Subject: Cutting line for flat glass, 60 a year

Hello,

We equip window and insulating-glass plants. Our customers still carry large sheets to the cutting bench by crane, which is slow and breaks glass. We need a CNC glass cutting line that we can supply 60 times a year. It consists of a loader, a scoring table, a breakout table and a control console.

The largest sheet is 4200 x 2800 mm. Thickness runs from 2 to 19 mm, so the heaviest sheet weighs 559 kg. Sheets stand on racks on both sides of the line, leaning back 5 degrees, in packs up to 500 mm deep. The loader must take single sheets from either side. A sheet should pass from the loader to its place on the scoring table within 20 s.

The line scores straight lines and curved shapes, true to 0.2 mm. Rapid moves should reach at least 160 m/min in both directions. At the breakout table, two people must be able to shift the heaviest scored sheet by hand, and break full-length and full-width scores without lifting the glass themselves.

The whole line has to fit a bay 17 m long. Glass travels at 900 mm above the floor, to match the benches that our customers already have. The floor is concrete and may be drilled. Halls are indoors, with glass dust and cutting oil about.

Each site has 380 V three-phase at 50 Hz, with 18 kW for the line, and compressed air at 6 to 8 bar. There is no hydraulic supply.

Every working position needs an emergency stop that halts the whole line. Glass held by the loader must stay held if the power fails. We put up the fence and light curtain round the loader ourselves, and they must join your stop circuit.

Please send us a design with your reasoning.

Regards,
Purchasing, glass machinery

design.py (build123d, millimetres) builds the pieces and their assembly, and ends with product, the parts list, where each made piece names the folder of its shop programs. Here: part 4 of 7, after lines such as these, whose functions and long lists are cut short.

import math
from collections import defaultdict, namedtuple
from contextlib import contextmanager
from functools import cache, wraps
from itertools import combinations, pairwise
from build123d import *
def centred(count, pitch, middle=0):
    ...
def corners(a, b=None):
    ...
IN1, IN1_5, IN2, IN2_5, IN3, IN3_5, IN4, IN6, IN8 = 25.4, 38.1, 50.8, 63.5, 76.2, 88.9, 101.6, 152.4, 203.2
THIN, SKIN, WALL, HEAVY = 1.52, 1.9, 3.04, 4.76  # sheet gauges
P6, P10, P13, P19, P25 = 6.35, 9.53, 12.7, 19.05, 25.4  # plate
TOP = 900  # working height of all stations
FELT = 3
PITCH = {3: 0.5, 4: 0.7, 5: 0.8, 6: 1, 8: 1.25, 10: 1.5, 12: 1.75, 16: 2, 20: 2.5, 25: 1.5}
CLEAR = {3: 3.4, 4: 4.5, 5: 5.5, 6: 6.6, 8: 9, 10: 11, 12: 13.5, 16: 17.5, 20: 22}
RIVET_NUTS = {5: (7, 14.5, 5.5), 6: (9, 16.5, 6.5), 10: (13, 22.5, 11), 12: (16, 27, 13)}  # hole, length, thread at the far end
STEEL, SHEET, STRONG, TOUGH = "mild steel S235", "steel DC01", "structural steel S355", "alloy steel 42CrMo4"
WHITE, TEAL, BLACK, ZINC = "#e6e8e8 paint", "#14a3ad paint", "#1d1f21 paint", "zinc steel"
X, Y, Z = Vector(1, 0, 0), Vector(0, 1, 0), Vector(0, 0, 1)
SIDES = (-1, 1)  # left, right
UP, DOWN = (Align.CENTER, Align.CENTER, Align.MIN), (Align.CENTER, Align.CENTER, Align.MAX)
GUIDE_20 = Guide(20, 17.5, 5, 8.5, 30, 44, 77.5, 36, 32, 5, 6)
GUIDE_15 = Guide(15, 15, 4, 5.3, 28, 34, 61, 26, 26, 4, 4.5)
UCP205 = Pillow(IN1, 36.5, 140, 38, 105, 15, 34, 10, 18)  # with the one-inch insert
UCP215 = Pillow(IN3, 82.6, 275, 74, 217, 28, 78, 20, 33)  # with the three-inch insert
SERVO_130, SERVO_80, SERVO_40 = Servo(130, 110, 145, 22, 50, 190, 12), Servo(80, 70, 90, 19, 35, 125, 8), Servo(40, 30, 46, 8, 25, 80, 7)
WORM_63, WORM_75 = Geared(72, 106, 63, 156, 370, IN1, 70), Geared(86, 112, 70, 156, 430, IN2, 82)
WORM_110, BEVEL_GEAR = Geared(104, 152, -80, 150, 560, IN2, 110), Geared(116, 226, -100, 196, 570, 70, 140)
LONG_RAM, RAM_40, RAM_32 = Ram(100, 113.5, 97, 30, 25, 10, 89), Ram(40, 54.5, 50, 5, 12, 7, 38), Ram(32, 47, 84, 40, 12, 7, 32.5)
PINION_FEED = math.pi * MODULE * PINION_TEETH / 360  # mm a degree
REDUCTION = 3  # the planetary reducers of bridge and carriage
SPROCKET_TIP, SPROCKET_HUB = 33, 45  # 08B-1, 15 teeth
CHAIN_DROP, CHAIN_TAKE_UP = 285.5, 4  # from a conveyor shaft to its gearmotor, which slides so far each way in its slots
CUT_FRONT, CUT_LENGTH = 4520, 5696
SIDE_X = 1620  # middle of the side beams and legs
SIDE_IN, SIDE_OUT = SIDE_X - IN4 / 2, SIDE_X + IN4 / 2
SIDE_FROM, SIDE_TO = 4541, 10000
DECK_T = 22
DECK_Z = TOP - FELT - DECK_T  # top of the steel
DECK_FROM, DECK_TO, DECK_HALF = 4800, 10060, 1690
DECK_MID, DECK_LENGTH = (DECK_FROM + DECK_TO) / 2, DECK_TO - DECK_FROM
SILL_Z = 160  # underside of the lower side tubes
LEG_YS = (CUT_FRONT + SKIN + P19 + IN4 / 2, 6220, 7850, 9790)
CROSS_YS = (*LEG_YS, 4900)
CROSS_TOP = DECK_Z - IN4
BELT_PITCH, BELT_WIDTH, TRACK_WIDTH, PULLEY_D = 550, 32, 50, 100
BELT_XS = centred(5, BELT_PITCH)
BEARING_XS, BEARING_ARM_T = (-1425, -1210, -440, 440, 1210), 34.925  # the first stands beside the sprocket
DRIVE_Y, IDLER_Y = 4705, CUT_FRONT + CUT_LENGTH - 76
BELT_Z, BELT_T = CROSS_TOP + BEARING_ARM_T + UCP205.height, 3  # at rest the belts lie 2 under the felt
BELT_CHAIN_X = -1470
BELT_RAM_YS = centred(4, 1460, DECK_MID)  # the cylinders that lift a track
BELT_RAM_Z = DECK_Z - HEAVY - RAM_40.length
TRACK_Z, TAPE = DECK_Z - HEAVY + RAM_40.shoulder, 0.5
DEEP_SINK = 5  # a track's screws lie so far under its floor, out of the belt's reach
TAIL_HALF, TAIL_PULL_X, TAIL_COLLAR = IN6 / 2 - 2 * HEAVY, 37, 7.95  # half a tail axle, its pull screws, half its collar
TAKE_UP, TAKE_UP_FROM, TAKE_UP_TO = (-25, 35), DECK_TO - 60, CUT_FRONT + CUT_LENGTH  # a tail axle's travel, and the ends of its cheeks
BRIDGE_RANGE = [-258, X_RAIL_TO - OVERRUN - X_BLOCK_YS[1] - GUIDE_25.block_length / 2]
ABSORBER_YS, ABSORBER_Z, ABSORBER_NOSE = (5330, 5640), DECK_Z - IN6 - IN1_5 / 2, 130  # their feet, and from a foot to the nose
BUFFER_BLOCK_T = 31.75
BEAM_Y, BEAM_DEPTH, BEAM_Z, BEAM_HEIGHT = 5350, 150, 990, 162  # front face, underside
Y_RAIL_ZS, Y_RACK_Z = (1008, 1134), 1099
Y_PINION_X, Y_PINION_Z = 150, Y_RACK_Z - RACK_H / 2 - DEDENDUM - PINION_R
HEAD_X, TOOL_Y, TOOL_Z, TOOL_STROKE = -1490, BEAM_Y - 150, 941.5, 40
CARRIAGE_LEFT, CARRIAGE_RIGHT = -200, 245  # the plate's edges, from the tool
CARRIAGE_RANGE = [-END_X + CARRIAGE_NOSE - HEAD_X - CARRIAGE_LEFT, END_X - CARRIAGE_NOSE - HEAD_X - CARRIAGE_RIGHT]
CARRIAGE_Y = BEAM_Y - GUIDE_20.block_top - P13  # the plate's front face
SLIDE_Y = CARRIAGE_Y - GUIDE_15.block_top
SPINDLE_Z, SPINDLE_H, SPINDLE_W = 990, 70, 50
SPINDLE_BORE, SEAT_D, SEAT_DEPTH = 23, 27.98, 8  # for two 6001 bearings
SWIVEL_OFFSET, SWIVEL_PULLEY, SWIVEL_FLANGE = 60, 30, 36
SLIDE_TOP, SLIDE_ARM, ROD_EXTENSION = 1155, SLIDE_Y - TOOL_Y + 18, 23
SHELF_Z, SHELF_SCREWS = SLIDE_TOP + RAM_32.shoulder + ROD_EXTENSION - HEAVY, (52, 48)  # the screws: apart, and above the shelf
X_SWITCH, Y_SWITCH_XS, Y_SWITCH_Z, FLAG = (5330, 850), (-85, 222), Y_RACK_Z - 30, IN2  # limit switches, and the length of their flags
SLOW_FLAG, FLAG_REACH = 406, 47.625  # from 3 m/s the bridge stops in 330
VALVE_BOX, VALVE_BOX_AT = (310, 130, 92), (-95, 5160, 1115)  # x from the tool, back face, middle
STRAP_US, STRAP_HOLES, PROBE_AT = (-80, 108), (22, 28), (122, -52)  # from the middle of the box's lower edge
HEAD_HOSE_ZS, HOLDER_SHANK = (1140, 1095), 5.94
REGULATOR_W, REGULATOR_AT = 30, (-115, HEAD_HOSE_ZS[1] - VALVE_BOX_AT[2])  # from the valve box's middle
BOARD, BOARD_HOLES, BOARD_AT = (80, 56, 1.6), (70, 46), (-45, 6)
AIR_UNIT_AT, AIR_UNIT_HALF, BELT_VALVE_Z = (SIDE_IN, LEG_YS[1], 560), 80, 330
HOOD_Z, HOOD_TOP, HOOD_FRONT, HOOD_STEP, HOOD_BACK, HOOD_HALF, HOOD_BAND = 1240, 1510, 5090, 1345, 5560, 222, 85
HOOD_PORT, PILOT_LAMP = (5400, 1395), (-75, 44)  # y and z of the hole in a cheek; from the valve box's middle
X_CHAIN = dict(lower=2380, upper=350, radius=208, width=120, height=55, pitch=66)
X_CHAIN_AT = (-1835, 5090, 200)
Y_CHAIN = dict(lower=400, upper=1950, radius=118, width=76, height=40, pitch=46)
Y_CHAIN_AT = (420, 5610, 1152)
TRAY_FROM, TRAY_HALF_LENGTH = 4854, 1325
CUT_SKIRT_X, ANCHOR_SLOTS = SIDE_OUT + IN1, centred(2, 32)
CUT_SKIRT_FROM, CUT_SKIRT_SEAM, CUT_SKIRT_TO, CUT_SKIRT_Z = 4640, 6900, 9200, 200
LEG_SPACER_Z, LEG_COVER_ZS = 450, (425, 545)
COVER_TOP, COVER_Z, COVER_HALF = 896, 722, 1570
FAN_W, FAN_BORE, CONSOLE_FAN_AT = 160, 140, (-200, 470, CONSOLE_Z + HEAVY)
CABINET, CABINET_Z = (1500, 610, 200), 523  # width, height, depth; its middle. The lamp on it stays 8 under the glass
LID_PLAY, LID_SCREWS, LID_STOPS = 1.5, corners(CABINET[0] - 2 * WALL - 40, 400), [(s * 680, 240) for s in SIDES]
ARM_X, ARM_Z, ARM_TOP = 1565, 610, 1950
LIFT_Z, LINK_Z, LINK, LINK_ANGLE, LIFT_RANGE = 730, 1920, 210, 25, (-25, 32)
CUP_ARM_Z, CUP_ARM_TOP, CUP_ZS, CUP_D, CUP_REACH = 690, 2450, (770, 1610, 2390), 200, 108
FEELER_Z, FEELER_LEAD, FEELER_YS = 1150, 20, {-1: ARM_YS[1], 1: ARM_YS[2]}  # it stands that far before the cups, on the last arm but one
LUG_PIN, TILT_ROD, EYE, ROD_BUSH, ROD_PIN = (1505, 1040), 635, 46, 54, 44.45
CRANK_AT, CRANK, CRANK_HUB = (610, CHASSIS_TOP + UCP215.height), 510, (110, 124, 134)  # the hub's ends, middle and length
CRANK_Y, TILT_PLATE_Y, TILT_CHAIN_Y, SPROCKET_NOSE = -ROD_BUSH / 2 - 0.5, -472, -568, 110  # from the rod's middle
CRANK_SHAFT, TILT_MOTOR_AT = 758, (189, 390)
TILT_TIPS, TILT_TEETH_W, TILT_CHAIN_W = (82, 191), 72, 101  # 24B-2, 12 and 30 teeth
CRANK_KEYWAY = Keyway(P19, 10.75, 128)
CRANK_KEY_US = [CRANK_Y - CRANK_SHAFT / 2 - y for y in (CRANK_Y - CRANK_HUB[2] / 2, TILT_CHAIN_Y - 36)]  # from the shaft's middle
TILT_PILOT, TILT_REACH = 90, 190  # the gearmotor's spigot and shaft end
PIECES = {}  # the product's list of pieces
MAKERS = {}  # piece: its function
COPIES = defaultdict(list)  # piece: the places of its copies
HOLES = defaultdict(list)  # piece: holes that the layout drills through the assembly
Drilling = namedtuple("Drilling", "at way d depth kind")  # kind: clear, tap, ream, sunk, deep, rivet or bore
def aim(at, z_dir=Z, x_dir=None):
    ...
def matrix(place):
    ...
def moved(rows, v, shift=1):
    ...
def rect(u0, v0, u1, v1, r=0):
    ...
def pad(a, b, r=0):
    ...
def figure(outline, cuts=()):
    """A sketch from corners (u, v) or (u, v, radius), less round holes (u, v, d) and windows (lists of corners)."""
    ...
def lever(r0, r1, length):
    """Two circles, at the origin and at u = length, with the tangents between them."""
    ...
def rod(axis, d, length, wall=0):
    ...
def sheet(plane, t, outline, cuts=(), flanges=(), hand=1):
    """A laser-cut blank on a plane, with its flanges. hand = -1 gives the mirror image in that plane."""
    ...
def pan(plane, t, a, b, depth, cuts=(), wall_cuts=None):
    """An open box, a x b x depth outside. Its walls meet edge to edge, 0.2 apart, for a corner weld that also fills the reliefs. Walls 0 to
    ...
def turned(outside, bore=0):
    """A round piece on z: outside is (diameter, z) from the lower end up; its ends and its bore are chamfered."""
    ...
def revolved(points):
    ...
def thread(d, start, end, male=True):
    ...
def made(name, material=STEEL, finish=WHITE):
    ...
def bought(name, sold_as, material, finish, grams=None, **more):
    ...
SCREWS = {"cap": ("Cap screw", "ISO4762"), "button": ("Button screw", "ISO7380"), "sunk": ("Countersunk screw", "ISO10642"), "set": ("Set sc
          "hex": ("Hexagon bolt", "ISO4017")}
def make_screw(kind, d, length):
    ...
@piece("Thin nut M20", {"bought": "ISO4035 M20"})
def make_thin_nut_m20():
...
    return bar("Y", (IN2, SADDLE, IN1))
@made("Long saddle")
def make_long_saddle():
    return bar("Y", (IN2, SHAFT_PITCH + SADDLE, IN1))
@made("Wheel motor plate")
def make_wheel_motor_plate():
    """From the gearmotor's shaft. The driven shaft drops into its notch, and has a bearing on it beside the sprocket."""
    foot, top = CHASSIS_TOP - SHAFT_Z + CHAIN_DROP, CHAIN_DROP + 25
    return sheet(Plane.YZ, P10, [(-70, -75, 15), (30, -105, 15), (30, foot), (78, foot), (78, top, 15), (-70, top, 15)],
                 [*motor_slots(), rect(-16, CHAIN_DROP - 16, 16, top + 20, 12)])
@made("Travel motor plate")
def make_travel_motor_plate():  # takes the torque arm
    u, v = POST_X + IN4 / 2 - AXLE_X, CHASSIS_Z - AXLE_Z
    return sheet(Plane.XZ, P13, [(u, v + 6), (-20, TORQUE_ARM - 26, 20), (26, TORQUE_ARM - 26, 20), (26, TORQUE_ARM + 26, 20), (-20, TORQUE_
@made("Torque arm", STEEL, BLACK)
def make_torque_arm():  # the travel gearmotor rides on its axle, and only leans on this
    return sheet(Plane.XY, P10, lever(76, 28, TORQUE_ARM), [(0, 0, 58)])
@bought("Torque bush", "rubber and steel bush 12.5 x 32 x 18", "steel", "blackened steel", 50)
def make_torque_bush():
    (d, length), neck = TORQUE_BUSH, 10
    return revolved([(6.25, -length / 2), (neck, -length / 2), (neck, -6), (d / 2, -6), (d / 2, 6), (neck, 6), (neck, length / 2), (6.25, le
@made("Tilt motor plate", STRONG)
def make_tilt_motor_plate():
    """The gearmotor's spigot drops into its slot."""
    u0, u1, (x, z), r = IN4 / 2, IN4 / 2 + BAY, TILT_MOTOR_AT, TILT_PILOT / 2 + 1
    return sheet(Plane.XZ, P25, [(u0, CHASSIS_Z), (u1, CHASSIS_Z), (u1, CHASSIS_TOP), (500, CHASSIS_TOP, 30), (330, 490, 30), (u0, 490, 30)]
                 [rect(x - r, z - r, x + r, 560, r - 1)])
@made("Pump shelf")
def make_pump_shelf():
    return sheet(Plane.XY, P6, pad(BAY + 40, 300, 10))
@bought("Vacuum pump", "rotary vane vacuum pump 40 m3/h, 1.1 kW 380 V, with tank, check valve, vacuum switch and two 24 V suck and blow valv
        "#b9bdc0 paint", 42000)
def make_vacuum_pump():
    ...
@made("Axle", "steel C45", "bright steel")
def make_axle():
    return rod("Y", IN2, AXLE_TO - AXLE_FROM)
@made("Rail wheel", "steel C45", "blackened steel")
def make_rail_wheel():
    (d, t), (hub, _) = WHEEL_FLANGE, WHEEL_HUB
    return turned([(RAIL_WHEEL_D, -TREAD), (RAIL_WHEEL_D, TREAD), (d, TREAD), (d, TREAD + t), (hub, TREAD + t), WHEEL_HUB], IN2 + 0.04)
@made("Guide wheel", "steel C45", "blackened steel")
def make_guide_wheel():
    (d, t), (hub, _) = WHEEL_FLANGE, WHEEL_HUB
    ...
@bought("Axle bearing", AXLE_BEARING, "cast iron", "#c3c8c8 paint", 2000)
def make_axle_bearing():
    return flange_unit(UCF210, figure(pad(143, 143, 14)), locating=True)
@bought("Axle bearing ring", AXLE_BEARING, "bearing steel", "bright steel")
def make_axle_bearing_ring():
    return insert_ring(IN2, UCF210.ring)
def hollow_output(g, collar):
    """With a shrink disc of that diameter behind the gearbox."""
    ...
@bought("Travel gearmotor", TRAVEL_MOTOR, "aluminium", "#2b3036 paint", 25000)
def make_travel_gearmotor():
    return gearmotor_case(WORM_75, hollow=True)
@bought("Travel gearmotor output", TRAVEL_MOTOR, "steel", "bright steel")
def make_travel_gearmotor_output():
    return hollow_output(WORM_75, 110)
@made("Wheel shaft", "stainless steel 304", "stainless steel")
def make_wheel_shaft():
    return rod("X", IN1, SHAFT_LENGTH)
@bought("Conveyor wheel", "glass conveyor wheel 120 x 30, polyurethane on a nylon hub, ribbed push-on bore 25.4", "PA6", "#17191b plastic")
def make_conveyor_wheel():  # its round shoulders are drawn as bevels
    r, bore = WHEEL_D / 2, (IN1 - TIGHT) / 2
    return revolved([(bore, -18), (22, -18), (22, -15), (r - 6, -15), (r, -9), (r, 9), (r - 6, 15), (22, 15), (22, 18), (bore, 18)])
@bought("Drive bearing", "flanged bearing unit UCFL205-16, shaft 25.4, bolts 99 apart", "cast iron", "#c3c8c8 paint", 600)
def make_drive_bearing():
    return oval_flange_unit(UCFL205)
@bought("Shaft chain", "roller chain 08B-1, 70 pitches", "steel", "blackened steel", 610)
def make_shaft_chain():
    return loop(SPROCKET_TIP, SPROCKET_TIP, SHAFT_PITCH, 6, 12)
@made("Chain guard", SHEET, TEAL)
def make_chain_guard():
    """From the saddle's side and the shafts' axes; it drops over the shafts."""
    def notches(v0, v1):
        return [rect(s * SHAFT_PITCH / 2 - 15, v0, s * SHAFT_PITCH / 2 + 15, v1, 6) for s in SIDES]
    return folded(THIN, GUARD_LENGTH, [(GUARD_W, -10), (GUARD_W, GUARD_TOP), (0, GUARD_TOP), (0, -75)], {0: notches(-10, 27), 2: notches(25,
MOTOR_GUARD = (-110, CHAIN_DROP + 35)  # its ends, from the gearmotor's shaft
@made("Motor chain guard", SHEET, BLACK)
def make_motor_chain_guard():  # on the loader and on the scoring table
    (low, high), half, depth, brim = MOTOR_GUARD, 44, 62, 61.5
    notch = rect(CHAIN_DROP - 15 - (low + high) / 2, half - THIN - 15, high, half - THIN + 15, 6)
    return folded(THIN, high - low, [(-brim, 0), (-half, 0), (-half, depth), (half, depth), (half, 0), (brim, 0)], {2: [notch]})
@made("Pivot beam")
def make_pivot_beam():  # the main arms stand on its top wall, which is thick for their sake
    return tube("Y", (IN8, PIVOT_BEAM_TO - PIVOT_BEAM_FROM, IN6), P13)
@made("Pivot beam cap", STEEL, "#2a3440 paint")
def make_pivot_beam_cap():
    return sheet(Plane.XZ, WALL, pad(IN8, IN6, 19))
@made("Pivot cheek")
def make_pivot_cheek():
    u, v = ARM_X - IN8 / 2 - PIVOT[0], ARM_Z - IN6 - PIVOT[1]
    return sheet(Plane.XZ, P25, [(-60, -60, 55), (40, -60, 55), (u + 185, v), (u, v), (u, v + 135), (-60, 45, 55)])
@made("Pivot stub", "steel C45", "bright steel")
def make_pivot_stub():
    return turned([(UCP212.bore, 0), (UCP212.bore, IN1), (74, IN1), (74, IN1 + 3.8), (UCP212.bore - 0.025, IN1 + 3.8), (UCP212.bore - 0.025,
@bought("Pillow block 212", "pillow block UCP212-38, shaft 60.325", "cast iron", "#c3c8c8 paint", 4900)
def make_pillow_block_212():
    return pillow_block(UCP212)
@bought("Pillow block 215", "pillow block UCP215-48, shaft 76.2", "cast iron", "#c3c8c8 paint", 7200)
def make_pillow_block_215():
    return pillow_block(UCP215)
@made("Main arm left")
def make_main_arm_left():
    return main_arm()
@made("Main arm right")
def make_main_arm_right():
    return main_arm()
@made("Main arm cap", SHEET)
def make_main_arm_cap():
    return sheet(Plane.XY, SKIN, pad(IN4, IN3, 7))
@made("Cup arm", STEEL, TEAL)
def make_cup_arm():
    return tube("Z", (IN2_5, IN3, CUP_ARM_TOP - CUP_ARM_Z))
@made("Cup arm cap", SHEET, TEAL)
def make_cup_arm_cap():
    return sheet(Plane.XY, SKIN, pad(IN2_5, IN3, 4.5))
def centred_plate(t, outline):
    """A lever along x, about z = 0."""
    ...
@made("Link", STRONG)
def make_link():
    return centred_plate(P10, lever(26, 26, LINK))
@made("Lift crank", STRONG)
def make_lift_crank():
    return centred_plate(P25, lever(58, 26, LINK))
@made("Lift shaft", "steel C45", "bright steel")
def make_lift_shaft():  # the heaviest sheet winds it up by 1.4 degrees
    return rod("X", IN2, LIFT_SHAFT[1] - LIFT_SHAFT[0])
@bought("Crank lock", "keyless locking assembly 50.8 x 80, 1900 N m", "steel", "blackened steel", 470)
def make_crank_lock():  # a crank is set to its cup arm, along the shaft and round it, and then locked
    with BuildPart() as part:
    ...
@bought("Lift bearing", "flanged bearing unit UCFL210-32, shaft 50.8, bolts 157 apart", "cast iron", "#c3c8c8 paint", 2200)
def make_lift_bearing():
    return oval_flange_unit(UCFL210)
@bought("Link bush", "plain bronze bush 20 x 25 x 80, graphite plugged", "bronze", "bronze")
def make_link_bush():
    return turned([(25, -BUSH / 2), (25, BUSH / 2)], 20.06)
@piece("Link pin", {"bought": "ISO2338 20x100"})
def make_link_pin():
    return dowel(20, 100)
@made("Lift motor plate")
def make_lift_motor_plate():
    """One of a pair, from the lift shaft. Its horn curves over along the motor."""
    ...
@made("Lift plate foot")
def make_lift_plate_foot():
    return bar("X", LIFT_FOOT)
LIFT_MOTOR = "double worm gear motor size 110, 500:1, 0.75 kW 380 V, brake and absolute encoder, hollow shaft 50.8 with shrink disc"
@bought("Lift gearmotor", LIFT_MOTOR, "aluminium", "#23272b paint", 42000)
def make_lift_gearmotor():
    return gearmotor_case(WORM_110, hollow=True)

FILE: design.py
@bought("Lift gearmotor output", LIFT_MOTOR, "steel", "bright steel")
def make_lift_gearmotor_output():
    return hollow_output(WORM_110, 110)


CUP = "vacuum suction cup 200, nitrile, 2500 N at -0.8 bar, with touch valve, on a sprung stem M20"
CUP_TAIL, CUP_NECK = IN2_5 + 26, 62


@bought("Cup stem", CUP, "steel", "chrome", threads=[thread(20, (0, 0, 0), (0, 0, -CUP_TAIL))])
def make_cup_stem():  # drawn in one piece with its spring out, which gives 20
    return revolved([(3, -CUP_TAIL), (10, -CUP_TAIL), (10, 0), (17, 0), (17, 12), (13, 12), (13, CUP_NECK - 12), (20, CUP_NECK - 12), (20, CUP_NECK),
                     (12, CUP_NECK), (12, CUP_NECK + 24), (3, CUP_NECK + 24)])


@bought("Vacuum cup", CUP, "rubber NBR", "#141618 rubber")
def make_vacuum_cup():
    r = CUP_D / 2
    return revolved([(12, CUP_NECK), (48, CUP_NECK), (56, CUP_NECK + 12), (84, CUP_NECK + 16, 8), (r, CUP_REACH - 3), (r, CUP_REACH), (r - 5, CUP_REACH),
                     (76, CUP_REACH - 14), (12, CUP_REACH - 14)])


@bought("Vacuum distributor", "hose distributor, 3 ports for 16 and 3 for 10, with push-in fittings", "aluminium", "aluminium", 140)
def make_vacuum_distributor():
    return block((64, 44, 22), 3)


@bought("Pack sensor", "ultrasonic distance sensor 24 V, 65 to 600 mm, 0 to 10 V and PNP", "PBT", "#2b3036 plastic", 90)
def make_pack_sensor():  # it slows the loader to a creep before the feeler lands
    with BuildPart() as part:
        add(block((64, 36, 18), 4))
        Cylinder(15, 30, align=UP)
    return part.part


@bought("Glass feeler", "plunger limit switch with a sprung rod and rubber tip, stroke 40, 24 V 3 A", "aluminium", "#c3c8c8 paint", 350)
def make_glass_feeler():  # its side lies on z = 0; drawn in one piece, its rod out
    tip = IN2_5 / 2 + CUP_REACH + FEELER_LEAD
    with BuildPart() as part:
        with Locations((-12, 0, 0)):
            add(block((86, 44, 26), 3))
        with Locations((-15, -12, 26), (15, -12, 26)):
            Cylinder(5, 12, align=DOWN, mode=Mode.SUBTRACT)
        with Locations(aim((0, 8, 13), X)):
            add(revolved([(0, 0), (9, 0), (9, 70), (5, 70), (5, tip - 18), (16, tip - 14), (16, tip, 4), (0, tip)]))
    return part.part


# ---------------------------------------------------------------- tilt drives
@made("Tilt lug", STRONG)
def make_tilt_lug():
    """From its pin."""
    u, foot = ARM_X - LUG_PIN[0], ARM_Z - LUG_PIN[1]
    return sheet(Plane.XZ.offset(-P19 / 2), P19, [(u - 100, foot), (u + 95, foot), (55, 55, 45), (-55, 55, 45)], [(u, LIFT_Z - LUG_PIN[1], 62)])


@made("Tilt crank", STRONG)
def make_tilt_crank():
    return sheet(Plane.XY, P25, lever(74, EYE, CRANK), [(0, 0, CRANK_HUB[0] + 0.4)])


@made("Crank hub", STRONG)
def make_crank_hub():  # keyed; the crank's weld round it bears 32 MPa
    end, middle, length = CRANK_HUB
    blank = turned([(end, 0), (end, P25), (middle, P25), (middle, length - 24), (end, length - 24), (end, length)], UCP215.bore + 0.04)
    hub = with_keyway(blank, CRANK_KEYWAY.width, key_top(UCP215.bore, CRANK_KEYWAY))
    hub.stock = blank.stock
    return hub


@made("Crank boss", STRONG)
def make_crank_boss():  # doubles the length of the pin's seat
    return sheet(Plane.XY, P25, pad(76, 76, 30))


@made("Crank shaft", TOUGH, "bright steel")
def make_crank_shaft():
    return keyed_rod(UCP215.bore, CRANK_SHAFT, CRANK_KEYWAY, CRANK_KEY_US)


@bought("Crank key", "square key 19.05 x 128 with round ends, steel C45", "steel C45", "bright steel")
def make_crank_key():
    return square_key(CRANK_KEYWAY, CRANK_KEYWAY.length)


@bought("Crank collar", "shaft collar 76.2 x 108 x 26, set screw M10", "steel", "blackened steel")
def make_crank_collar():
    return turned([(108, 0), (108, 26)], UCP215.bore + 0.04)


@bought("Crank sprocket", "duplex sprocket 24B-2, 30 teeth, bore 76.2 with keyway 19.05", "steel C45", "blackened steel")
def make_crank_sprocket():
    bore = UCP215.bore + 0.04
    with BuildPart() as wheel:
        add(sprocket(30, TILT_TIPS[1], TILT_TEETH_W, bore, 124, SPROCKET_NOSE - 4))
        add(revolved(rect(bore / 2, 0, 51, SPROCKET_NOSE)))  # its nose bears on the pillow block's ring
    return with_keyway(wheel.part, CRANK_KEYWAY.width, key_top(UCP215.bore, CRANK_KEYWAY))


@bought("Tilt sprocket", "duplex sprocket 24B-2, 12 teeth, bore 70 with keyway 20", "steel C45", "blackened steel")
def make_tilt_sprocket():  # keyway DIN 6885
    return with_keyway(sprocket(12, TILT_TIPS[0], TILT_TEETH_W, BEVEL_GEAR.shaft + 0.04, 106, 94), 20, BEVEL_GEAR.shaft / 2 + 4.8)


@bought("Tilt chain", "duplex roller chain 24B-2, 44 pitches, breaks at 280 kN", "steel", "blackened steel")
def make_tilt_chain():  # the heaviest sheet pulls it with 28 kN
    return loop(*TILT_TIPS, math.dist(CRANK_AT, TILT_MOTOR_AT), 8, TILT_CHAIN_W)


TILT_MOTOR = "helical bevel gear motor 250:1, 3450 N m, 2.2 kW 380 V, brake and absolute encoder, keyed shaft 70 for 40 kN of chain pull"


@bought("Tilt gearmotor", TILT_MOTOR, "cast iron", "#2b3036 paint", 115000)
def make_tilt_gearmotor():
    with BuildPart() as part:
        add(gearmotor_case(BEVEL_GEAR, hollow=False))
        add(revolved(rect(BEVEL_GEAR.shaft / 2 + 0.04, 0, TILT_PILOT / 2, 12)))
    return part.part


@bought("Tilt gearmotor output", TILT_MOTOR, "steel", "bright steel")
def make_tilt_gearmotor_output():
    return keyed_output(BEVEL_GEAR, TILT_REACH, 20, 4.8, 60)


@made("Rod eye", STRONG)
def make_rod_eye():
    """Two of them, side by side, make one end of a rod."""
    return centred_plate(P25, figure(lever(EYE, 28, EYE + 24), [rect(EYE + 24, -EYE, 3 * EYE, EYE)]))


@made("Rod tube")
def make_rod_tube():
    return rod("X", IN2, TILT_ROD - 2 * (EYE + 24), P6)


@bought("Rod bush", "plain bronze bush 44.45 x 50.8 x 54, graphite plugged", "bronze", "bronze")
def make_rod_bush():
    return turned([(IN2, -ROD_BUSH / 2), (IN2, ROD_BUSH / 2)], ROD_PIN + 0.08)


PIN_YS = {"Rod pin": (CRANK_Y - P19, P19 - CRANK_Y), "Crank pin": (CRANK_Y - 2 * P25, -CRANK_Y)}  # their ends, from the rod's middle


def rod_pin(name):
    start, end = PIN_YS[name]
    return rod("Z", ROD_PIN, end - start)


@made("Rod pin", "hardened shaft steel", "ground steel")
def make_rod_pin():
    return rod_pin("Rod pin")


@made("Crank pin", "hardened shaft steel", "ground steel")
def make_crank_pin():
    return rod_pin("Crank pin")


@made("Pin keeper", STEEL, ZINC)
def make_pin_keeper():  # one at each end of a pin
    return rod("Z", IN2_5, P6)


# ---------------------------------------------------------------- cabinet
@made("Loader cabinet")
def make_loader_cabinet():
    return pan(Plane.XY, WALL, *CABINET, wall_cuts={2: [(90, 92, 12)]})


@made("Cabinet plate")
def make_cabinet_plate():
    return sheet(Plane.XY, P6, pad(CABINET[0] - 100, CABINET[1] - 50, 10))


@made("Cabinet lid", SHEET)
def make_cabinet_lid():
    w, h, _ = CABINET
    vents = [rect(s * 480 - 150, v, s * 480 + 150, v + 8, 3.5) for s in SIDES for v in range(120, 230, 26)]
    return pan(Plane.XY, THIN, w + 2 * (THIN + LID_PLAY), h + 2 * (THIN + LID_PLAY), 30, vents + [(u, -v, 22.3) for u, v in LID_STOPS])


LAMP = "signal lamp 24 V 6 W, three colours, diameter 60, on a foot"


@bought("Signal lamp", LAMP, "ABS", "#d5d8d6 plastic")
def make_signal_lamp():
    with BuildPart() as part:
        with Locations((-90, 0, 0)):
            add(block((140, 100, 6), 8))
        with Locations(aim((0, 0, 34), -X)):
            Cylinder(30, 180, align=UP)
    return part.part


def lens():
    return turned([(60, 0), (60, 60)])


@bought("Green lens", LAMP, "PC", "#35c46a plastic")
def make_green_lens():
    return lens()


@bought("Yellow lens", LAMP, "PC", "#d9a62a plastic")
def make_yellow_lens():
    return lens()


@bought("Red lens", LAMP, "PC", "#a8322a plastic")
def make_red_lens():
    return lens()


# ================================================================ layout, in the order of assembly
BODIES, ORDER, JOINS = defaultdict(list), [], []
PLACED = {}  # copy: (piece, place, body)
BENCHES = {}  # (piece, body): the steps of the group that it is built in
WELDMENTS = []  # lists of copies that are welded wherever they touch
SEATS = []  # (copy, piece, join): a copy is joined to the copies of that piece which it touches
EARTHS = {}  # piece: the way out of its earth lug
BUTTONS = defaultdict(list)  # panel: the way out of each button's contact block
JOINTS, LOOPS, COUPLES, STOPS, DRIVES, CABLES = [], [], [], [], [], []
now = dict(body="frame", frame=Location(), steps=ORDER)


@contextmanager
def within(**state):
    before = dict(now)
    now.update(state)
    yield
    now.update(before)


def on(body):
    return within(body=body)


def shifted(place):
    return within(frame=now["frame"] * place)


def point(at):
    return tuple(round(v, 4) for v in moved(matrix(now["frame"]), at))


def heading(way):
    return tuple(round(v, 9) for v in moved(matrix(now["frame"]), way, 0))


def step(names, way, travel):
    """way: a direction, a list of moves from the place outward, or how it is laid in place."""
    how = {"in_place": way} if isinstance(way, str) else {"path": [heading(move) for move in way]} if isinstance(way, list) else {"from": heading(way), "travel": travel}
    now["steps"].append({"put": names, **how})


def put(name, *places, way=Z, travel=300, join=None, too=False):
    """Places copies of a piece as one step; too adds them to the step before, as the other part of a bought unit."""
    names = []
    for place in places:
        COPIES[name].append(now["frame"] * (place if isinstance(place, Location) else Pos(*place)))
        names.append(f"{name}-{len(COPIES[name])}")
        PLACED[names[-1]] = name, COPIES[name][-1], now["body"]
        SEATS.extend((names[-1], other, join[0]) for other in (join or ())[1:])
    BODIES[now["body"]].extend(names)
    BENCHES[name, now["body"]] = now["steps"]
    if too:
        now["steps"][-1]["put"].extend(names)
    else:
        step(list(names), way, travel)
    return names[0]


@contextmanager
def aside(name, way=Z, travel=300):
    """What is built on the bench first and then goes in as one."""
    steps = []
    with within(steps=steps):
        yield
    now["steps"].append({"group": name, "steps": steps})
    step(["@" + name], way, travel)


@contextmanager
def welding():
    start = len(PLACED)
    yield
    WELDMENTS.append(list(PLACED)[start:])


def drill(names, d, points, way, depth, kind="clear"):
    for name in [names] if isinstance(names, str) else names:
        HOLES[name].extend(Drilling(point(p), heading(way), d, depth, kind) for p in points)


def set_nuts(d, points, way, wall):
    """Rivet nuts for a wall that is too thin to tap. They go in while its frame is still on the bench."""
    hole, length, _ = RIVET_NUTS[d]
    drill(wall, hole, points, way, 6, "rivet")
    with within(steps=BENCHES[wall, now["body"]]):
        put(f"Rivet nut M{d}", *[aim(p, -Vector(way)) for p in points], way=-Vector(way), travel=length + 2, join=("crimp", wall))

def screw(kind, d, length, points, way, through=(), into=(), travel=None, past=None, path=None, grip=None):
    """Screws whose heads bear at the points and whose shanks point along way, with their clearance and tapped holes; with grip, they go into
    rivet nuts that far under their heads. Those on drives, shafts and moving links are set with thread locker."""
    name = f"{SCREWS[kind][0]} M{d}x{length}"
    PIECES[name] = {"bought": f"{SCREWS[kind][1]} M{d}x{length}"}
    MAKERS[name] = lambda: make_screw(kind, d, length)
    drill(through, CLEAR[d], points, way, length, "sunk" if kind == "sunk" else "clear")
    if grip:
        set_nuts(d, [Vector(p) + Vector(way) * grip for p in points], way, into)
    else:
        for tapped in [into] if isinstance(into, str) else into:
            run_out = PITCH[d] * (2 if "bought" in PIECES[tapped] else 3)  # a made piece has room for the tap's lead
            drill(tapped, d, points, way, length + (run_out if past is None else past), "tap")
    return put(name, *[aim(p, -Vector(way)) for p in points], way=path or -Vector(way), travel=travel or length + 2)


def cross_pin(d, length, points, way, hub, shaft):
    """Spring pins about the points, driven in from way through a hub and its shaft."""
    drill([hub, shaft], d, [Vector(p) + way * (length / 2 + 5) for p in points], -way, length + 10)
    put(f"Spring pin {d}", *[aim(p, way) for p in points], way=way, travel=length + 5, join=("press", hub, shaft))


def joint(name, kind, parent, at, axis, span=None, **more):
    """The body of that name moves on its parent."""
    JOINTS.append({"name": name, "type": kind, "on": parent, "moves": name, "at": point(at), "axis": heading(axis), **({"range": span} if span else {}), **more})


def couple(follows, drive, between, **how):
    COUPLES.append({"follows": follows, "drive": drive, "between": between, **how})


def drive(name, by, rated, peak, speed, brake=False):
    DRIVES.append({"joint": name, "by": by, "rated": rated, "peak": peak, "speed": speed, "brake": brake})


def cable(d, *runs, finish="black rubber"):
    """runs: the corners of its way; a body's name puts those that follow on that body. It runs straight between bends of four diameters."""
    spots, body = [], now["body"]
    for item in runs:
        if isinstance(item, str):
            body = item
        else:
            spots.append((body, Vector(point(item))))
    through = []
    for k, ((body_a, a), (body_b, b)) in enumerate(pairwise(spots)):
        way, ease = (b - a).normalized(), min(4 * d, 0.42 * (b - a).length)
        ends = (body_a, a + way * ease * (k > 0)), (body_b, b - way * ease * (k < len(spots) - 2))
        through += [[body, [round(v, 1) for v in p], [round(v, 4) for v in way]] for body, p in ends]
    CABLES.append({"d": d, "finish": finish, "through": through})


def unit(name, moving, place, body, way=Z, travel=300):
    """A bought unit: its fixed part on the present body, its moving part on another."""
    fixed = put(name, place, way=way, travel=travel)
    with on(body):
        return [fixed, put(moving, place, too=True)]


def bolt_pillow(p, place, seat, length):
    """Screws down a pillow block that stands at place, through its slots."""
    with shifted(place):
        screw("cap", p.screw, length, [(s * p.bolts / 2, 0, p.foot) for s in SIDES], -Z, into=seat)


def locating_block(place, body, shaft, way, travel):
    """The one bearing of a shaft that is locked to it."""
    put("Locating block 205", place, way=way, travel=travel)
    with on(body):
        put("Locating block ring", place * aim((0, 0, UCP205.height), Y), too=True, join=("press", shaft))


def mount_servo(name, s, place, body, into, d, length):
    with shifted(place):
        pair = unit(name, name + " shaft", Pos(), body, way=-Z, travel=s.reach + 20)
        SEATS.append((pair[1], into + " input", "press"))  # the reducer's clamping hub
        screw("cap", d, length, [(u, v, -s.ear) for u, v in servo_bolts(s)], Z, name, into)
    return pair


def mount_gearmotor(name, g, place, body, plate, t, d, length, slotted=False):
    """The gearmotor's face lies on a plate t thick; four screws go through the plate into it."""
    with shifted(place):
        pair = unit(name, name + " output", Pos(), body, way=-Z, travel=120)
        screw("cap", d, length, [(u, v, t) for u, v in corners(g.bolts)], -Z, () if slotted else plate, name)
    return pair


def fit_sprocket(place, shaft, way, travel=60):
    with shifted(place):
        name = put("Sprocket", Pos(), way=way * Z, travel=travel)
        cross_pin(8, SPROCKET_HUB, [(0, 0, 14)], X, "Sprocket", shaft)
    return name


def fit_conveyor_motor(place, body, plate, travel, guard_way):
    """The gearmotor with its keyed sprocket, whose teeth lie at place, and the guard of the chain that rises from it."""
    motor = mount_gearmotor("Conveyor gearmotor", WORM_63, place * Pos(0, 0, -24), body, plate, P10, 8, 20, slotted=True)
    with on(body), shifted(place):
        driver = put("Drive sprocket", Pos(), travel=travel, join=("press", "Conveyor gearmotor output"))  # its bush's cone makes the press
    with shifted(aim((place * Pos(0, 0, P10 - 24)).position, place.z_axis.direction, Z)):
        put("Motor chain guard", (sum(MOTOR_GUARD) / 2, 0, 0), way=X * guard_way, travel=440)
        screw("button", 5, 8, [(u, v, THIN) for u in (-20, 45) for v in (-54, 54)], -Z, "Motor chain guard", plate, past=4)
    return motor, driver


def level_feet(points, floor, tube_name):
    """Feet screwed into the pads under a frame whose tubes begin at z = floor, each with its lock nut."""
    put("Thin nut M20", *[aim((x, y, floor - P25), -Z) for x, y in points], way=-Z, travel=20)
    put("Levelling foot", *[(x, y, 0) for x, y in points], way=-Z, travel=80)
    drill(tube_name, 24, [(x, y, floor) for x, y in points], Z, 12)
    drill("Foot pad", 20, [(x, y, floor - P25) for x, y in points], Z, P25 + 1, "tap")


def fit_button(name, place, t, panel, legend=False, nut_way=-Z):
    """A 22 mm button on a panel t thick, with its nut behind it."""
    with shifted(place):
        under = "Stop collar" if name == "Stop button" else legend and "Legend holder"
        if under:
            put(under, Pos(), travel=80)
        put(name, (0, 0, 2 * bool(under)), travel=80)
        put("Button nut", (0, 0, -t - 6), way=nut_way, travel=40)
        BUTTONS[panel].append([point((0, 0, -t - down)) for down in (42, 64)])


def fit_grommets(d, panel, points, normal):
    put(f"Grommet {d}", *[aim(p, normal) for p in points], way=normal, travel=12)
    drill(panel, d, points, -normal, GROMMETS[d])


def fit_earth(place, metal):
    """A lug under a screw of its own, on a spot that is left bare."""
    with shifted(place):
        put("Earth lug", Pos(), travel=20)
        screw("cap", 6, 16, [(0, 0, 1.2)], -Z, into=metal, past=5)
    EARTHS[metal] = [Vector(point((place * Pos(u, 0, 4)).position)) for u in (26, 60)]


def fit_units(rows, plate, travel=300, thin=False):
    """Drives and controllers on a mounting plate whose face is z = 0."""
    for name, u, v in rows:
        put(name, (u, v, 0), travel=travel)
    spots = [(name, (u, v + s * (UNITS[name][1] / 2 + 10), 3)) for name, u, v in rows for s in SIDES]
    screw("cap" if thin else "button", 5, 20 if thin else 8, [at for _, at in spots], -Z, {name for name, _ in spots}, plate, grip=3 * thin)


def fit_fan(at, floor, way, travel):
    """On a cabinet's floor, over its inlet."""
    with shifted(Pos(*at)):
        drill(floor, FAN_BORE, [(0, 0, 0)], -Z, HEAVY)
        put("Filter fan", Pos(), way=way, travel=travel)
        screw("cap", 5, 20, [(u, v, 4) for u, v in corners(FAN_W + 36, 80)], -Z, "Filter fan", floor, grip=4)


HAND = {-1: "left", 1: "right"}


# ---------------------------------------------------------------- scoring table
SKIRT_YS = (4760, 5900, CUT_SKIRT_SEAM, 8100, CUT_SKIRT_TO - 60, 9600)
TRAY_YS = (5000, TRAY_FROM + TRAY_HALF_LENGTH, X_CHAIN_AT[1] + X_CHAIN["lower"] - 18)
VALVE_POSTS = ((-180, 1075), (-180, 1166), (-98, 1166))
COVER_SCREWS = [(s * x, 748) for s in SIDES for x in (120, 1450)]
BELT_LIFTS = [f"belt lift {k + 1}" for k in range(len(BELT_XS))]


def lay_cutter_base():
    sill_z, side_mid = SILL_Z + IN4 / 2, (SIDE_FROM + SIDE_TO) / 2
    feet = [(s * SIDE_X, y) for s in SIDES for y in LEG_YS]
    with aside("cutter base"):
        with welding():
            put("Cutter sill", (-SIDE_X, (SIDE_FROM + LEG_YS[-1] + 60) / 2, sill_z))
            put("Cutter cross tube", *[(0, y, sill_z) for y in LEG_YS])
            put("Cutter sill", (SIDE_X, (SIDE_FROM + LEG_YS[-1] + 60) / 2, sill_z))
            put("Foot pad", *[(x, y, SILL_Z - P25 / 2) for x, y in feet], way=-Z)
            put("Cutter leg", *[(x, y, (SILL_Z + IN4 + DECK_Z - IN6) / 2) for x, y in feet])
            put("Cutter prop", *[(0, y, (SILL_Z + CROSS_TOP) / 2) for y in LEG_YS])
            put("Side beam", *[(s * SIDE_X, side_mid, DECK_Z - IN6 / 2) for s in SIDES])
            put("Cutter cross tube", *[(0, y, CROSS_TOP - IN4 / 2) for y in CROSS_YS])
            put("Stringer", *[aim((x, DECK_MID, DECK_Z), -Z, Y) for x in BELT_XS])
            put("Tail cheek", *[aim((x + s * (IN6 / 2 - HEAVY), TAKE_UP_FROM, BELT_Z), -X * s, Z * s) for x in BELT_XS for s in SIDES], way=Y, travel=80)
            put("Bearing arm", *[(x, DRIVE_Y + 60, CROSS_TOP + BEARING_ARM_T / 2) for x in BEARING_XS])
            put("Belt motor plate", (BELT_CHAIN_X + 24 - P10, DRIVE_Y, BELT_Z - CHAIN_DROP), way=-Z, travel=100)
            put("Cover block", *[(x, CUT_FRONT + SKIN + P19 / 2, z) for x, z in COVER_SCREWS], way=-Y)
            put("Tray arm", *[(-SIDE_OUT - 122.5, y, X_CHAIN_AT[2] - SKIN - IN1 / 2) for y in TRAY_YS], way=-X)
            for s in SIDES:
                lands = [y + end + k * (ABSORBER_NOSE + BUFFER_BLOCK_T / 2) for k, y, end in zip(SIDES, ABSORBER_YS, BRIDGE_RANGE)]
                put("Buffer block", *[(s * (SIDE_IN + IN6 / 2), y, ABSORBER_Z) for y in lands], way=X * s)
                flag, inward = ("Bridge flag", 0) if s < 0 else ("Bridge slow flag", (SLOW_FLAG - FLAG) / 2)
                put(flag, *[(s * (SIDE_OUT + FLAG_REACH / 2), X_SWITCH[0] + end - k * inward, X_SWITCH[1]) for k, end in zip(SIDES, BRIDGE_RANGE)], way=X * s)
                spacers = [(y, 305) for y in SKIRT_YS] + [(LEG_YS[0], LEG_SPACER_Z)]
                put("Cutter skirt spacer", *[Pos(s * (SIDE_OUT + IN1 / 2), y, z) * Rot(0, 0, 90 - 90 * s) for y, z in spacers], way=X * s)
        level_feet(feet, SILL_Z, "Cutter sill")
    for s in SIDES:
        ys = (LEG_YS[0], LEG_YS[-1])
        put("Anchor bracket", *[Pos(s * SIDE_OUT, y, 0) * Rot(0, 0, -90 * s) for y in ys], way=X * s)
        screw("cap", 10, 30, [(s * (SIDE_OUT + HEAVY), y + v, 195) for y in ys for v in ANCHOR_SLOTS], -X * s, into="Cutter sill", grip=HEAVY)
    with shifted(aim(AIR_UNIT_AT, -X, -Y)):
        put("Air service unit", Pos())
        screw("cap", 6, 25, [(u, 48, 5) for u in (-36, 36)], -Z, "Air service unit", "Cutter leg", travel=300, grip=5)
    with shifted(aim((*AIR_UNIT_AT[:2], BELT_VALVE_Z), -X, -Y)):
        put("Solenoid valve", Pos())
        screw("cap", 4, 25, [(0, v, 21) for v in (-20, 20)], -Z, "Solenoid valve", "Cutter leg", travel=32)
    fit_earth(aim((SIDE_IN, 5600, 786), -X, -Z), "Side beam")


def lay_tail(x, body):
    """A belt's own tail pulley between its cheeks. Two bolts pull its axle back; two screws then lock it in the slots."""
    with aside(body, travel=120), shifted(aim((x, IDLER_Y, BELT_Z), X, Y)):
        with on(body):
            pulley = put("Tail pulley", Pos())
            put("Tail bearing", (0, 0, -20), way=-Z, travel=20, join=("press", "Tail pulley"))
        put("Tail axle", Pos(), travel=100)
        with on(body):
            put("Tail bearing", (0, 0, 8), travel=70, join=("press", "Tail pulley"))
    screw("hex", 10, 100, [(x + s * TAIL_PULL_X, TAKE_UP_TO, BELT_Z) for s in SIDES], -Y, "Tail cheek", "Tail axle")
    for s in SIDES:
        screw("cap", 8, 20, [(x + s * (TAIL_HALF + HEAVY), IDLER_Y, BELT_Z)], -X * s, into="Tail axle")
    joint(body, "hinge", "frame", (x, IDLER_Y, BELT_Z), X)
    return pulley


def lay_belt_lift(x, body):
    """A belt's track on its cylinders. It lifts the belt 2.8 above the felt to convey; their springs drop it, and the glass lies on the felt to be scored."""
    rams = [unit("Belt cylinder", "Belt cylinder rod", (x, y, BELT_RAM_Z), body, way=-Z, travel=120) for y in BELT_RAM_YS]
    drill("Stringer", 16, [(x, y, DECK_Z) for y in BELT_RAM_YS], -Z, HEAVY)
    screw("sunk", 6, 16, [(x + u, y + v, DECK_Z) for y in BELT_RAM_YS for u, v in corners(RAM_40.bolts)[::3]], -Z, "Stringer", "Belt cylinder")
    with on(body):
        put("Belt track", (x, DECK_MID, TRACK_Z))
        heads = [Vector(x, y, TRACK_Z + TRACK_FLOOR) for y in BELT_RAM_YS]
        drill("Belt track", CLEAR[8], heads, -Z, TRACK_FLOOR + 1, "deep")
        screw("sunk", 8, 30, [p - Z * DEEP_SINK for p in heads], -Z, into="Belt cylinder rod", travel=40)
        put("Slide tape", (x, DECK_MID, TRACK_Z + TRACK_FLOOR), join=("glue", "Belt track"))
    joint(body, "slide", "frame", (x, BELT_RAM_YS[0], DECK_Z - HEAVY), Z, [0, RAM_40.stroke])
    drive(body, rams[0], 2800, 3800, 20)  # four of 40 mm at 6 and 8 bar, less their springs; one is listed for all
    STOPS.extend({"joint": body, "at": end, "between": rams[0]} for end in (0, RAM_40.stroke))


def lay_belts():
    blocks, pulleys = {x: Pos(x, DRIVE_Y, BELT_Z - UCP205.height) * Rot(0, 0, 90) for x in BEARING_XS}, {}
    with aside("belts shaft"):
        with on("belts"):
            put("Belt drive shaft", (-130, DRIVE_Y, BELT_Z))
        for x in sorted((*BELT_XS, *BEARING_XS), key=abs):
            way = X if x > 0 else -X
            if x == BEARING_XS[0]:
                locating_block(blocks[x], "belts", "Belt drive shaft", way, 1600)
            elif x in blocks:
                put("Pillow block 205", blocks[x], way=way, travel=1600)
            else:
                with on("belts"):
                    pulleys[x] = put("Belt pulley", aim((x, DRIVE_Y, BELT_Z), X, Z), way=way, travel=1600)
                    screw("set", 10, 16, [(x + 30, DRIVE_Y, BELT_Z + IN1 / 2 + 16)], -Z, past=0)
                    drill("Belt pulley", 10, [(x + 30, DRIVE_Y, BELT_Z + 29)], -Z, 20, "tap")
        with on("belts"):
            driven = fit_sprocket(aim((BELT_CHAIN_X, DRIVE_Y, BELT_Z), -X, Z), "Belt drive shaft", 1)
    for place in blocks.values():
        bolt_pillow(UCP205, place, "Bearing arm", 30)
    joint("belts", "hinge", "frame", (0, DRIVE_Y, BELT_Z), X)
    motor, driver = fit_conveyor_motor(aim((BELT_CHAIN_X, DRIVE_Y, BELT_Z - CHAIN_DROP), -X, Y), "belt motor", "Belt motor plate", 40, -1)
    joint("belt motor", "hinge", "frame", (BELT_CHAIN_X, DRIVE_Y, BELT_Z - CHAIN_DROP), X)
    couple("belt motor", "belts", [driver, driven], belt=put("Motor chain", aim((BELT_CHAIN_X, DRIVE_Y, BELT_Z), X, -Z), way="wound"))
    drive("belts", motor, 115, 230, 420)  # 1.1 kW, 1400 rpm, 20:1: 22 m/min
    for k, (x, lift) in enumerate(zip(BELT_XS, BELT_LIFTS)):
        idler = f"belt idler {k + 1}" if k else "belt idler"
        tail = lay_tail(x, idler)
        lay_belt_lift(x, lift)
        couple(idler, "belts", [tail, pulleys[x]], belt=put("Table belt", aim((x, DRIVE_Y, BELT_Z), X, Y), way="threaded"))


def lay_decks():
    outer = DECK_HALF - OUTER_DECK / 2
    for name, xs, rests_on in (("Inner", centred(4, BELT_PITCH), ["Stringer"]), ("Outer", (-outer, outer), ["Stringer", "Side beam"])):
        for y in centred(2, DECK_LENGTH / 2, DECK_MID):
            put(name + " deck", *[(x, y, DECK_Z + DECK_T / 2) for x in xs], join=("glue", *rests_on))
            put(name + " felt", *[(x, y, TOP - FELT) for x in xs], join=("glue", name + " deck"))


def lay_cutter_covers():
    for s in SIDES:
        side = HAND[s]
        with aside("end cover " + side, -Y), welding():
            put("End cover " + side, (0, CUT_FRONT, COVER_TOP))
            put("Corner cap " + side, (s * COVER_HALF, CUT_FRONT, (COVER_TOP - SKIN + COVER_Z) / 2), way=X * s)
            put("Corner lid", aim((s * COVER_HALF, CUT_FRONT, COVER_TOP - SKIN * (s > 0)), Z * s, X * s))
        screw("button", 6, 20, [(x, CUT_FRONT, z) for x, z in COVER_SCREWS if x * s > 0], Y, "End cover " + side, "Cover block")
        put("Cutter skirt front " + side, (s * CUT_SKIRT_X, CUT_SKIRT_FROM, CUT_SKIRT_Z), way=X * s, travel=22)
        put("Cutter skirt rear " + side, (s * CUT_SKIRT_X, CUT_SKIRT_SEAM + 1, CUT_SKIRT_Z), way=X * s, travel=22)
        put("Packing washer", *[aim((s * CUT_SKIRT_X, SKIRT_YS[5], z), X * s) for z in (280, 400)], way=X * s, travel=10)
        put("Cutter corner " + side, (s * (CUT_SKIRT_X + SKIN), CUT_SKIRT_TO, CUT_SKIRT_Z), way=X * s)
        face = s * (CUT_SKIRT_X + SKIN)
        screw("button", 6, 20, [(face, y, z) for y, z in ((SKIRT_YS[0], 280), (SKIRT_YS[0], 400), (SKIRT_YS[1], 400), (CUT_SKIRT_SEAM - 12, 340))], -X * s,
              "Cutter skirt front " + side, "Cutter skirt spacer", grip=SKIN)
        screw("button", 6, 20, [(face, y, z) for y, z in ((CUT_SKIRT_SEAM + 12, 340), (SKIRT_YS[3], 280), (SKIRT_YS[3], 400))], -X * s,
              "Cutter skirt rear " + side, "Cutter skirt spacer", grip=SKIN)
        screw("button", 6, 20, [(face + s * SKIN, SKIRT_YS[4], 220)], -X * s, ["Cutter corner " + side, "Cutter skirt rear " + side], "Cutter skirt spacer", grip=2 * SKIN)
        screw("button", 6, 20, [(face + s * SKIN, SKIRT_YS[5], z) for z in (280, 400)], -X * s, "Cutter corner " + side, "Cutter skirt spacer", grip=2 * SKIN)
        put("Leg cover " + side, (s * CUT_SKIRT_X, 0, 0), way=X * s, travel=100)
        screw("button", 6, 20, [(face, LEG_YS[0], z) for z in LEG_COVER_ZS], -X * s, "Leg cover " + side, "Cutter skirt spacer", grip=SKIN)
    x, _, z = X_CHAIN_AT
    for k in range(2):
        middle = TRAY_FROM + (k + 0.5) * TRAY_HALF_LENGTH
        put("Chain tray", Pos(x, middle, z - SKIN) * Rot(0, 0, 90))
        screw("button", 6, 20, [(x, y, z) for y in ((TRAY_YS[0] - 12, TRAY_YS[1] - 12), (TRAY_YS[1] + 12,))[k]], -Z, "Chain tray", "Tray arm", grip=SKIN)


def lay_head():
    """The scoring head, on the front of the carriage plate."""
    block_z, cap_z = SLIDE_TOP - 50, SPINDLE_Z + SPINDLE_H
    rail = aim((0, CARRIAGE_Y, block_z - 25), -Y, Z)
    put("Head rail", rail, way=-Y)
    with shifted(rail):
        screw("cap", 4, 25, [(u, 0, GUIDE_15.height - GUIDE_15.sink) for u in centred(3, 60)], -Z, into="Carriage plate")
    with on("tool stroke"):
        put("Head block", aim((0, CARRIAGE_Y, block_z), -Y, Z), travel=100)
    with aside("head", -Y):
        with on("tool stroke"):
            put("Head slide", (0, SLIDE_Y - P19 / 2, (SPINDLE_Z + SLIDE_TOP - P13) / 2))
            put("Slide arm", (0, SLIDE_Y - SLIDE_ARM / 2, SLIDE_TOP - P13 / 2))
            screw("cap", 6, 25, [(u, SLIDE_Y - P19 / 2, SLIDE_TOP) for u in (-14, 14)], -Z, "Slide arm", "Head slide")
        with aside("head cylinder"):
            with on("carriage"):
                put("Cylinder shelf", (0, CARRIAGE_Y, SHELF_Z))
            ram = unit("Head cylinder", "Head cylinder rod", aim((0, TOOL_Y, SHELF_Z + HEAVY + RAM_32.length), -Z, X), "tool stroke")
            screw("cap", 6, 16, [(u, TOOL_Y + v, SHELF_Z) for u, v in corners(RAM_32.bolts)], Z, "Cylinder shelf", "Head cylinder")
        with on("tool stroke"):
            screw("cap", 8, 30, [(0, TOOL_Y, SLIDE_TOP - P13)], Z, "Slide arm", "Head cylinder rod")
            with aside("spindle", -Y), shifted(Pos(0, TOOL_Y, SPINDLE_Z)):
                put("Spindle block", Pos())
                put("Stem bearing", Pos(), way=-Z, join=("press", "Spindle block"))
                put("Stem bearing", (0, 0, SPINDLE_H - SEAT_DEPTH), join=("press", "Spindle block"))
                put("Swivel motor plate", (0, 0, SPINDLE_H))
                screw("button", 4, 12, [(u, v, SPINDLE_H + HEAVY) for u, v in corners(38)], -Z, "Swivel motor plate", "Spindle block")
                servo = unit("Swivel servo", "Swivel servo shaft", (-SWIVEL_OFFSET, 0, SPINDLE_H), "swivel rotor", way=-Z)
                screw("button", 4, 12, [(u - SWIVEL_OFFSET, v, SPINDLE_H - SERVO_40.ear) for u, v in servo_bolts(SERVO_40)[::3]], Z, "Swivel servo", "Swivel motor plate")
                with on("tool swivel"):
                    put("Tool stem", Pos(), way=-Z)
                    driven = put("Stem pulley", (0, 0, SPINDLE_H + 7.05))
                    screw("set", 4, 6, [(0, -12, SPINDLE_H + 21.5)], Y, into="Stem pulley", past=1)
                    put("Wheel holder", (0, 0, TOOL_Z - SPINDLE_Z), way=-Z)
                    put("Scoring wheel", aim((0, 1.5, TOOL_Z + 2.8 - SPINDLE_Z), X), too=True)
                    screw("set", 4, 6, [(0, -HOLDER_SHANK / 2 - 6, STEM_NOSE + 7)], Y, into="Tool stem", past=1)
                with on("swivel rotor"):
                    driver = put("Servo pulley", (-SWIVEL_OFFSET, 0, SPINDLE_H + 7.05))
                    screw("set", 4, 6, [(-SWIVEL_OFFSET, -10, SPINDLE_H + 21.5)], Y, travel=12)
                    drill("Servo pulley", 4, [(-SWIVEL_OFFSET, -12, SPINDLE_H + 21.5)], Y, 9, "tap")
                belt = put("Swivel belt", (-SWIVEL_OFFSET, 0, SPINDLE_H + 12), way="wound")
            screw("cap", 5, 30, [(u, SLIDE_Y, SPINDLE_Z + 30 + v) for u, v in corners(34, 40)], -Y, "Head slide", "Spindle block")
    with on("tool stroke"):
        screw("cap", 4, 25, [(u, SLIDE_Y - P19, block_z + v) for u, v in corners(GUIDE_15.holes_across)], Y, "Head slide", "Head block", past=0.5)
    screw("cap", 6, 16, [(u, CARRIAGE_Y - HEAVY, SHELF_Z + SHELF_SCREWS[1]) for u in centred(2, SHELF_SCREWS[0])], Y, into="Carriage plate")
    joint("tool stroke", "slide", "carriage", (0, SLIDE_Y, block_z), Z, [-TOOL_STROKE, 0])
    joint("tool swivel", "hinge", "tool stroke", (0, TOOL_Y, cap_z), Z, [-180, 180])
    joint("swivel rotor", "hinge", "tool stroke", (-SWIVEL_OFFSET, TOOL_Y, cap_z), Z)
    couple("swivel rotor", "tool swivel", [driver, driven], belt=belt)
    drive("tool stroke", ram, 410, 410, 250)  # 32 mm at 6 bar, against 1 bar under the piston; scoring takes 0.7 to 3.1 bar
    drive("tool swivel", servo, 0.3, 0.9, 1800)
    STOPS.extend({"joint": "tool stroke", "at": end, "between": ram} for end in (-TOOL_STROKE, 0))


def lay_valve_box():
    x, y, z = VALVE_BOX_AT
    w, h, depth = VALVE_BOX
    pillars = [(s * (w / 2 - 16), -h / 2 + 16) for s in SIDES]
    with aside("valve box", -Y), shifted(aim((x, y - P6, z), -Y, X)):
        put("Valve box back", (0, 0, -P6))
        put("Pressure valve", (55, 25, 0))
        screw("button", 4, 12, [(55 + u, 25, 6) for u in (-29, 29)], -Z, "Pressure valve", "Valve box back")
        put("Solenoid valve", Pos(80, -25, 0) * Rot(0, 0, 90))
        screw("cap", 4, 25, [(80 + u, -25, 21) for u in (-20, 20)], -Z, "Solenoid valve", "Valve box back", travel=32, past=3)
        with shifted(Pos(*REGULATOR_AT)):
            put("Balance regulator", Pos())
            screw("button", 4, 12, [(0, v, 6) for v in (-21, 21)], -Z, "Balance regulator", "Valve box back")
        put("Edge sensor", (15, -h / 2 - 27, 0))
        screw("cap", 4, 25, [(15 + u, -h / 2 - 20, 19) for u in (-10, 10)], -Z, "Edge sensor", "Valve box back", travel=32)
        spots = [(BOARD_AT[0] + u, BOARD_AT[1] + v) for u, v in corners(*BOARD_HOLES)]
        put("Board spacer", *[(u, v, 0) for u, v in spots])
        put("Valve board", (*BOARD_AT, 8))
        screw("cap", 3, 16, [(u, v, 8 + BOARD[2]) for u, v in spots], -Z, into="Valve box back")
        put("Terminal strip", (122, 6, 0))
        screw("cap", 3, 16, [(122 + u, 6, 11) for u in (-18, 18)], -Z, "Terminal strip", "Valve box back")
        put("Valve box pillar", *[(u, v, (depth - THIN) / 2) for u, v in pillars])
        screw("button", 5, 16, [(u, v, -P6) for u, v in pillars], Z, "Valve box back", "Valve box pillar")
    screw("button", 6, 20, [(u, y - P6, v) for u, v in VALVE_POSTS], Y, "Valve box back", "Valve box post")
    with aside("valve box cover", -Y):
        put("Valve box", (x, y - P6 - depth, z))
        lamp = (x + PILOT_LAMP[0], y - P6 - depth, z + PILOT_LAMP[1])
        put("Pilot lamp", aim(lamp, -Y), way=-Y, travel=25, join=("snap", "Valve box"))
        drill("Valve box", 8, [lamp], Y, THIN)
        fit_grommets(14, "Valve box", [(x - w / 2, 5110, v) for v in HEAD_HOSE_ZS], -X)
        with shifted(Pos(x, y - P6 - depth, z - h / 2)):
            low, high = [[(u + a, 0, k * STRAP_HOLES[1] / 2) for u in STRAP_US for a in centred(2, STRAP_HOLES[0])] for k in SIDES]
            set_nuts(5, high, Y, "Valve box")
            with aside("head bracket", -Y, 60):
                put("Head bracket", (0, P6, 0))
                put("Head strap", *[(u, 0, 0) for u in STRAP_US], way=-Y)
                screw("button", 5, 8, [Vector(p) - Y * SKIN for p in low], Y, "Head strap", "Head bracket")
                put("Thickness sensor", aim((PROBE_AT[0], P6, PROBE_AT[1]), Y, -X), way=Y)
                screw("button", 4, 12, [(PROBE_AT[0], 0, PROBE_AT[1] + v) for v in (-8, 12)], Y, "Head bracket", "Thickness sensor")
            screw("button", 5, 16, [Vector(p) - Y * SKIN for p in high], Y, "Head strap")
    screw("button", 5, 16, [(x + u, y - P6 - depth, z + v) for u, v in pillars], Y, "Valve box", "Valve box pillar")


def lay_carriage():
    spots = [(u, z) for u in (-140, 50) for z in Y_RAIL_ZS]
    with on("carriage"), shifted(Pos(HEAD_X, 0, 0)):
        put("Carriage block", *[aim((u, BEAM_Y, z), -Y, X) for u, z in spots[2:]], way=-X, travel=400)
        put("Carriage block", *[aim((u, BEAM_Y, z), -Y, X) for u, z in spots[:2]], way=-X, travel=400)
        gear = aim((Y_PINION_X, CARRIAGE_Y, Y_PINION_Z), Y, X)
        with aside("carriage plate", -Y):
            put("Carriage plate", (0, CARRIAGE_Y + P13, BEAM_Z))
            with shifted(gear):
                drill("Carriage plate", 70, [(0, 0, 0)], Z, P13, "bore")
                _, output = unit("Carriage reducer", "Carriage reducer output", Pos(), "carriage pinion", way=-Z)
                with on("carriage rotor"):
                    hub = put("Carriage reducer input", (0, 0, -Y_REDUCER_LENGTH), too=True)
                screw("button", 6, 35, [(u, v, P13) for u, v in corners(70)], -Z, "Carriage plate", "Carriage reducer")
                with on("carriage pinion"):
                    wheel = put("Rack pinion", (0, 0, BEAM_Y - CARRIAGE_Y - 22), join=("press", "Carriage reducer output"))  # keyed, and set with retaining compound
            put("Valve box post", *[(u, (CARRIAGE_Y + VALVE_BOX_AT[1]) / 2, v) for u, v in VALVE_POSTS], way=-Y)
            screw("button", 6, 35, [(u, CARRIAGE_Y + P13, v) for u, v in VALVE_POSTS], -Y, "Carriage plate", "Valve box post")
        screw("cap", 5, 20, [(u + a, CARRIAGE_Y, z + b) for u, z in spots for a, b in corners(GUIDE_20.holes_along, GUIDE_20.holes_across)], Y,
              "Carriage plate", "Carriage block", past=0.7)
        with shifted(gear):
            servo = mount_servo("Carriage servo", SERVO_80, Pos(0, 0, -Y_REDUCER_LENGTH) * Rot(0, 0, 90), "carriage rotor", "Carriage reducer", 5, 20)
            joint("carriage pinion", "hinge", "carriage", (0, 0, 0), Z)
            joint("carriage rotor", "hinge", "carriage", (0, 0, -Y_REDUCER_LENGTH), Z)
        couple("carriage pinion", "carriage", [wheel, "Carriage rack-1"], ratio=-1 / PINION_FEED)
        couple("carriage rotor", "carriage pinion", [hub, output], ratio=REDUCTION, unit=True)
        drive("carriage", servo, 225, 680, 3000)  # 2.4 N m x 3 on a pinion of 60
        lay_head()
        put("Oil tank", aim((CARRIAGE_RIGHT - 56, CARRIAGE_Y, 1178), -Y, X), way=-Y)
        screw("button", 5, 16, [(CARRIAGE_RIGHT - 124, CARRIAGE_Y - 5, z) for z in (1150, 1206)], Y, "Oil tank", "Carriage plate")
        put("Proximity switch", *[aim((u, CARRIAGE_Y, Y_SWITCH_Z), -Y) for u in Y_SWITCH_XS], way=-Y, travel=30)
        drill("Carriage plate", 12, [(u, CARRIAGE_Y, Y_SWITCH_Z) for u in Y_SWITCH_XS], Y, P13 + 1, "tap")
        lay_valve_box()
        arm_z = Y_CHAIN_AT[2] + 2 * Y_CHAIN["radius"] - Y_CHAIN["height"]
        put("Carriage chain arm", (0, CARRIAGE_Y + P13, arm_z), way=Y)
        screw("cap", 6, 16, [(u, CARRIAGE_Y + P13 + HEAVY, arm_z - 40) for u in (-40, 40)], -Y, "Carriage chain arm", "Carriage plate")
    joint("carriage", "slide", "bridge", (HEAD_X, BEAM_Y - 10, Y_RAIL_ZS[0]), X, CARRIAGE_RANGE)


def lay_hood():
    with on("carriage"), shifted(Pos(HEAD_X, 0, 0)):
        y = CARRIAGE_Y + P13 / 2
        for s in SIDES:
            put("Hood cheek " + HAND[s], (s * HOOD_BAND, HOOD_FRONT, HOOD_Z), way=X * s, travel=150)
            screw("button", 5, 16, [(s * HOOD_HALF, y, HOOD_Z + v) for v in (30, 140)], -X * s, "Hood cheek " + HAND[s], "Carriage plate")
            drill("Hood cheek " + HAND[s], 25, [(s * HOOD_HALF, *HOOD_PORT)], -X * s, 5)
        put("Hood band", (0, HOOD_FRONT + 8, HOOD_Z))
        screw("button", 5, 16, [(u, y, HOOD_TOP - 5) for u in (-40, 40)], -Z, "Hood band", "Carriage plate")
        put("Hood apron", (0, HOOD_FRONT + 5, HOOD_Z), way=-Y, join=("glue", "Hood band"))
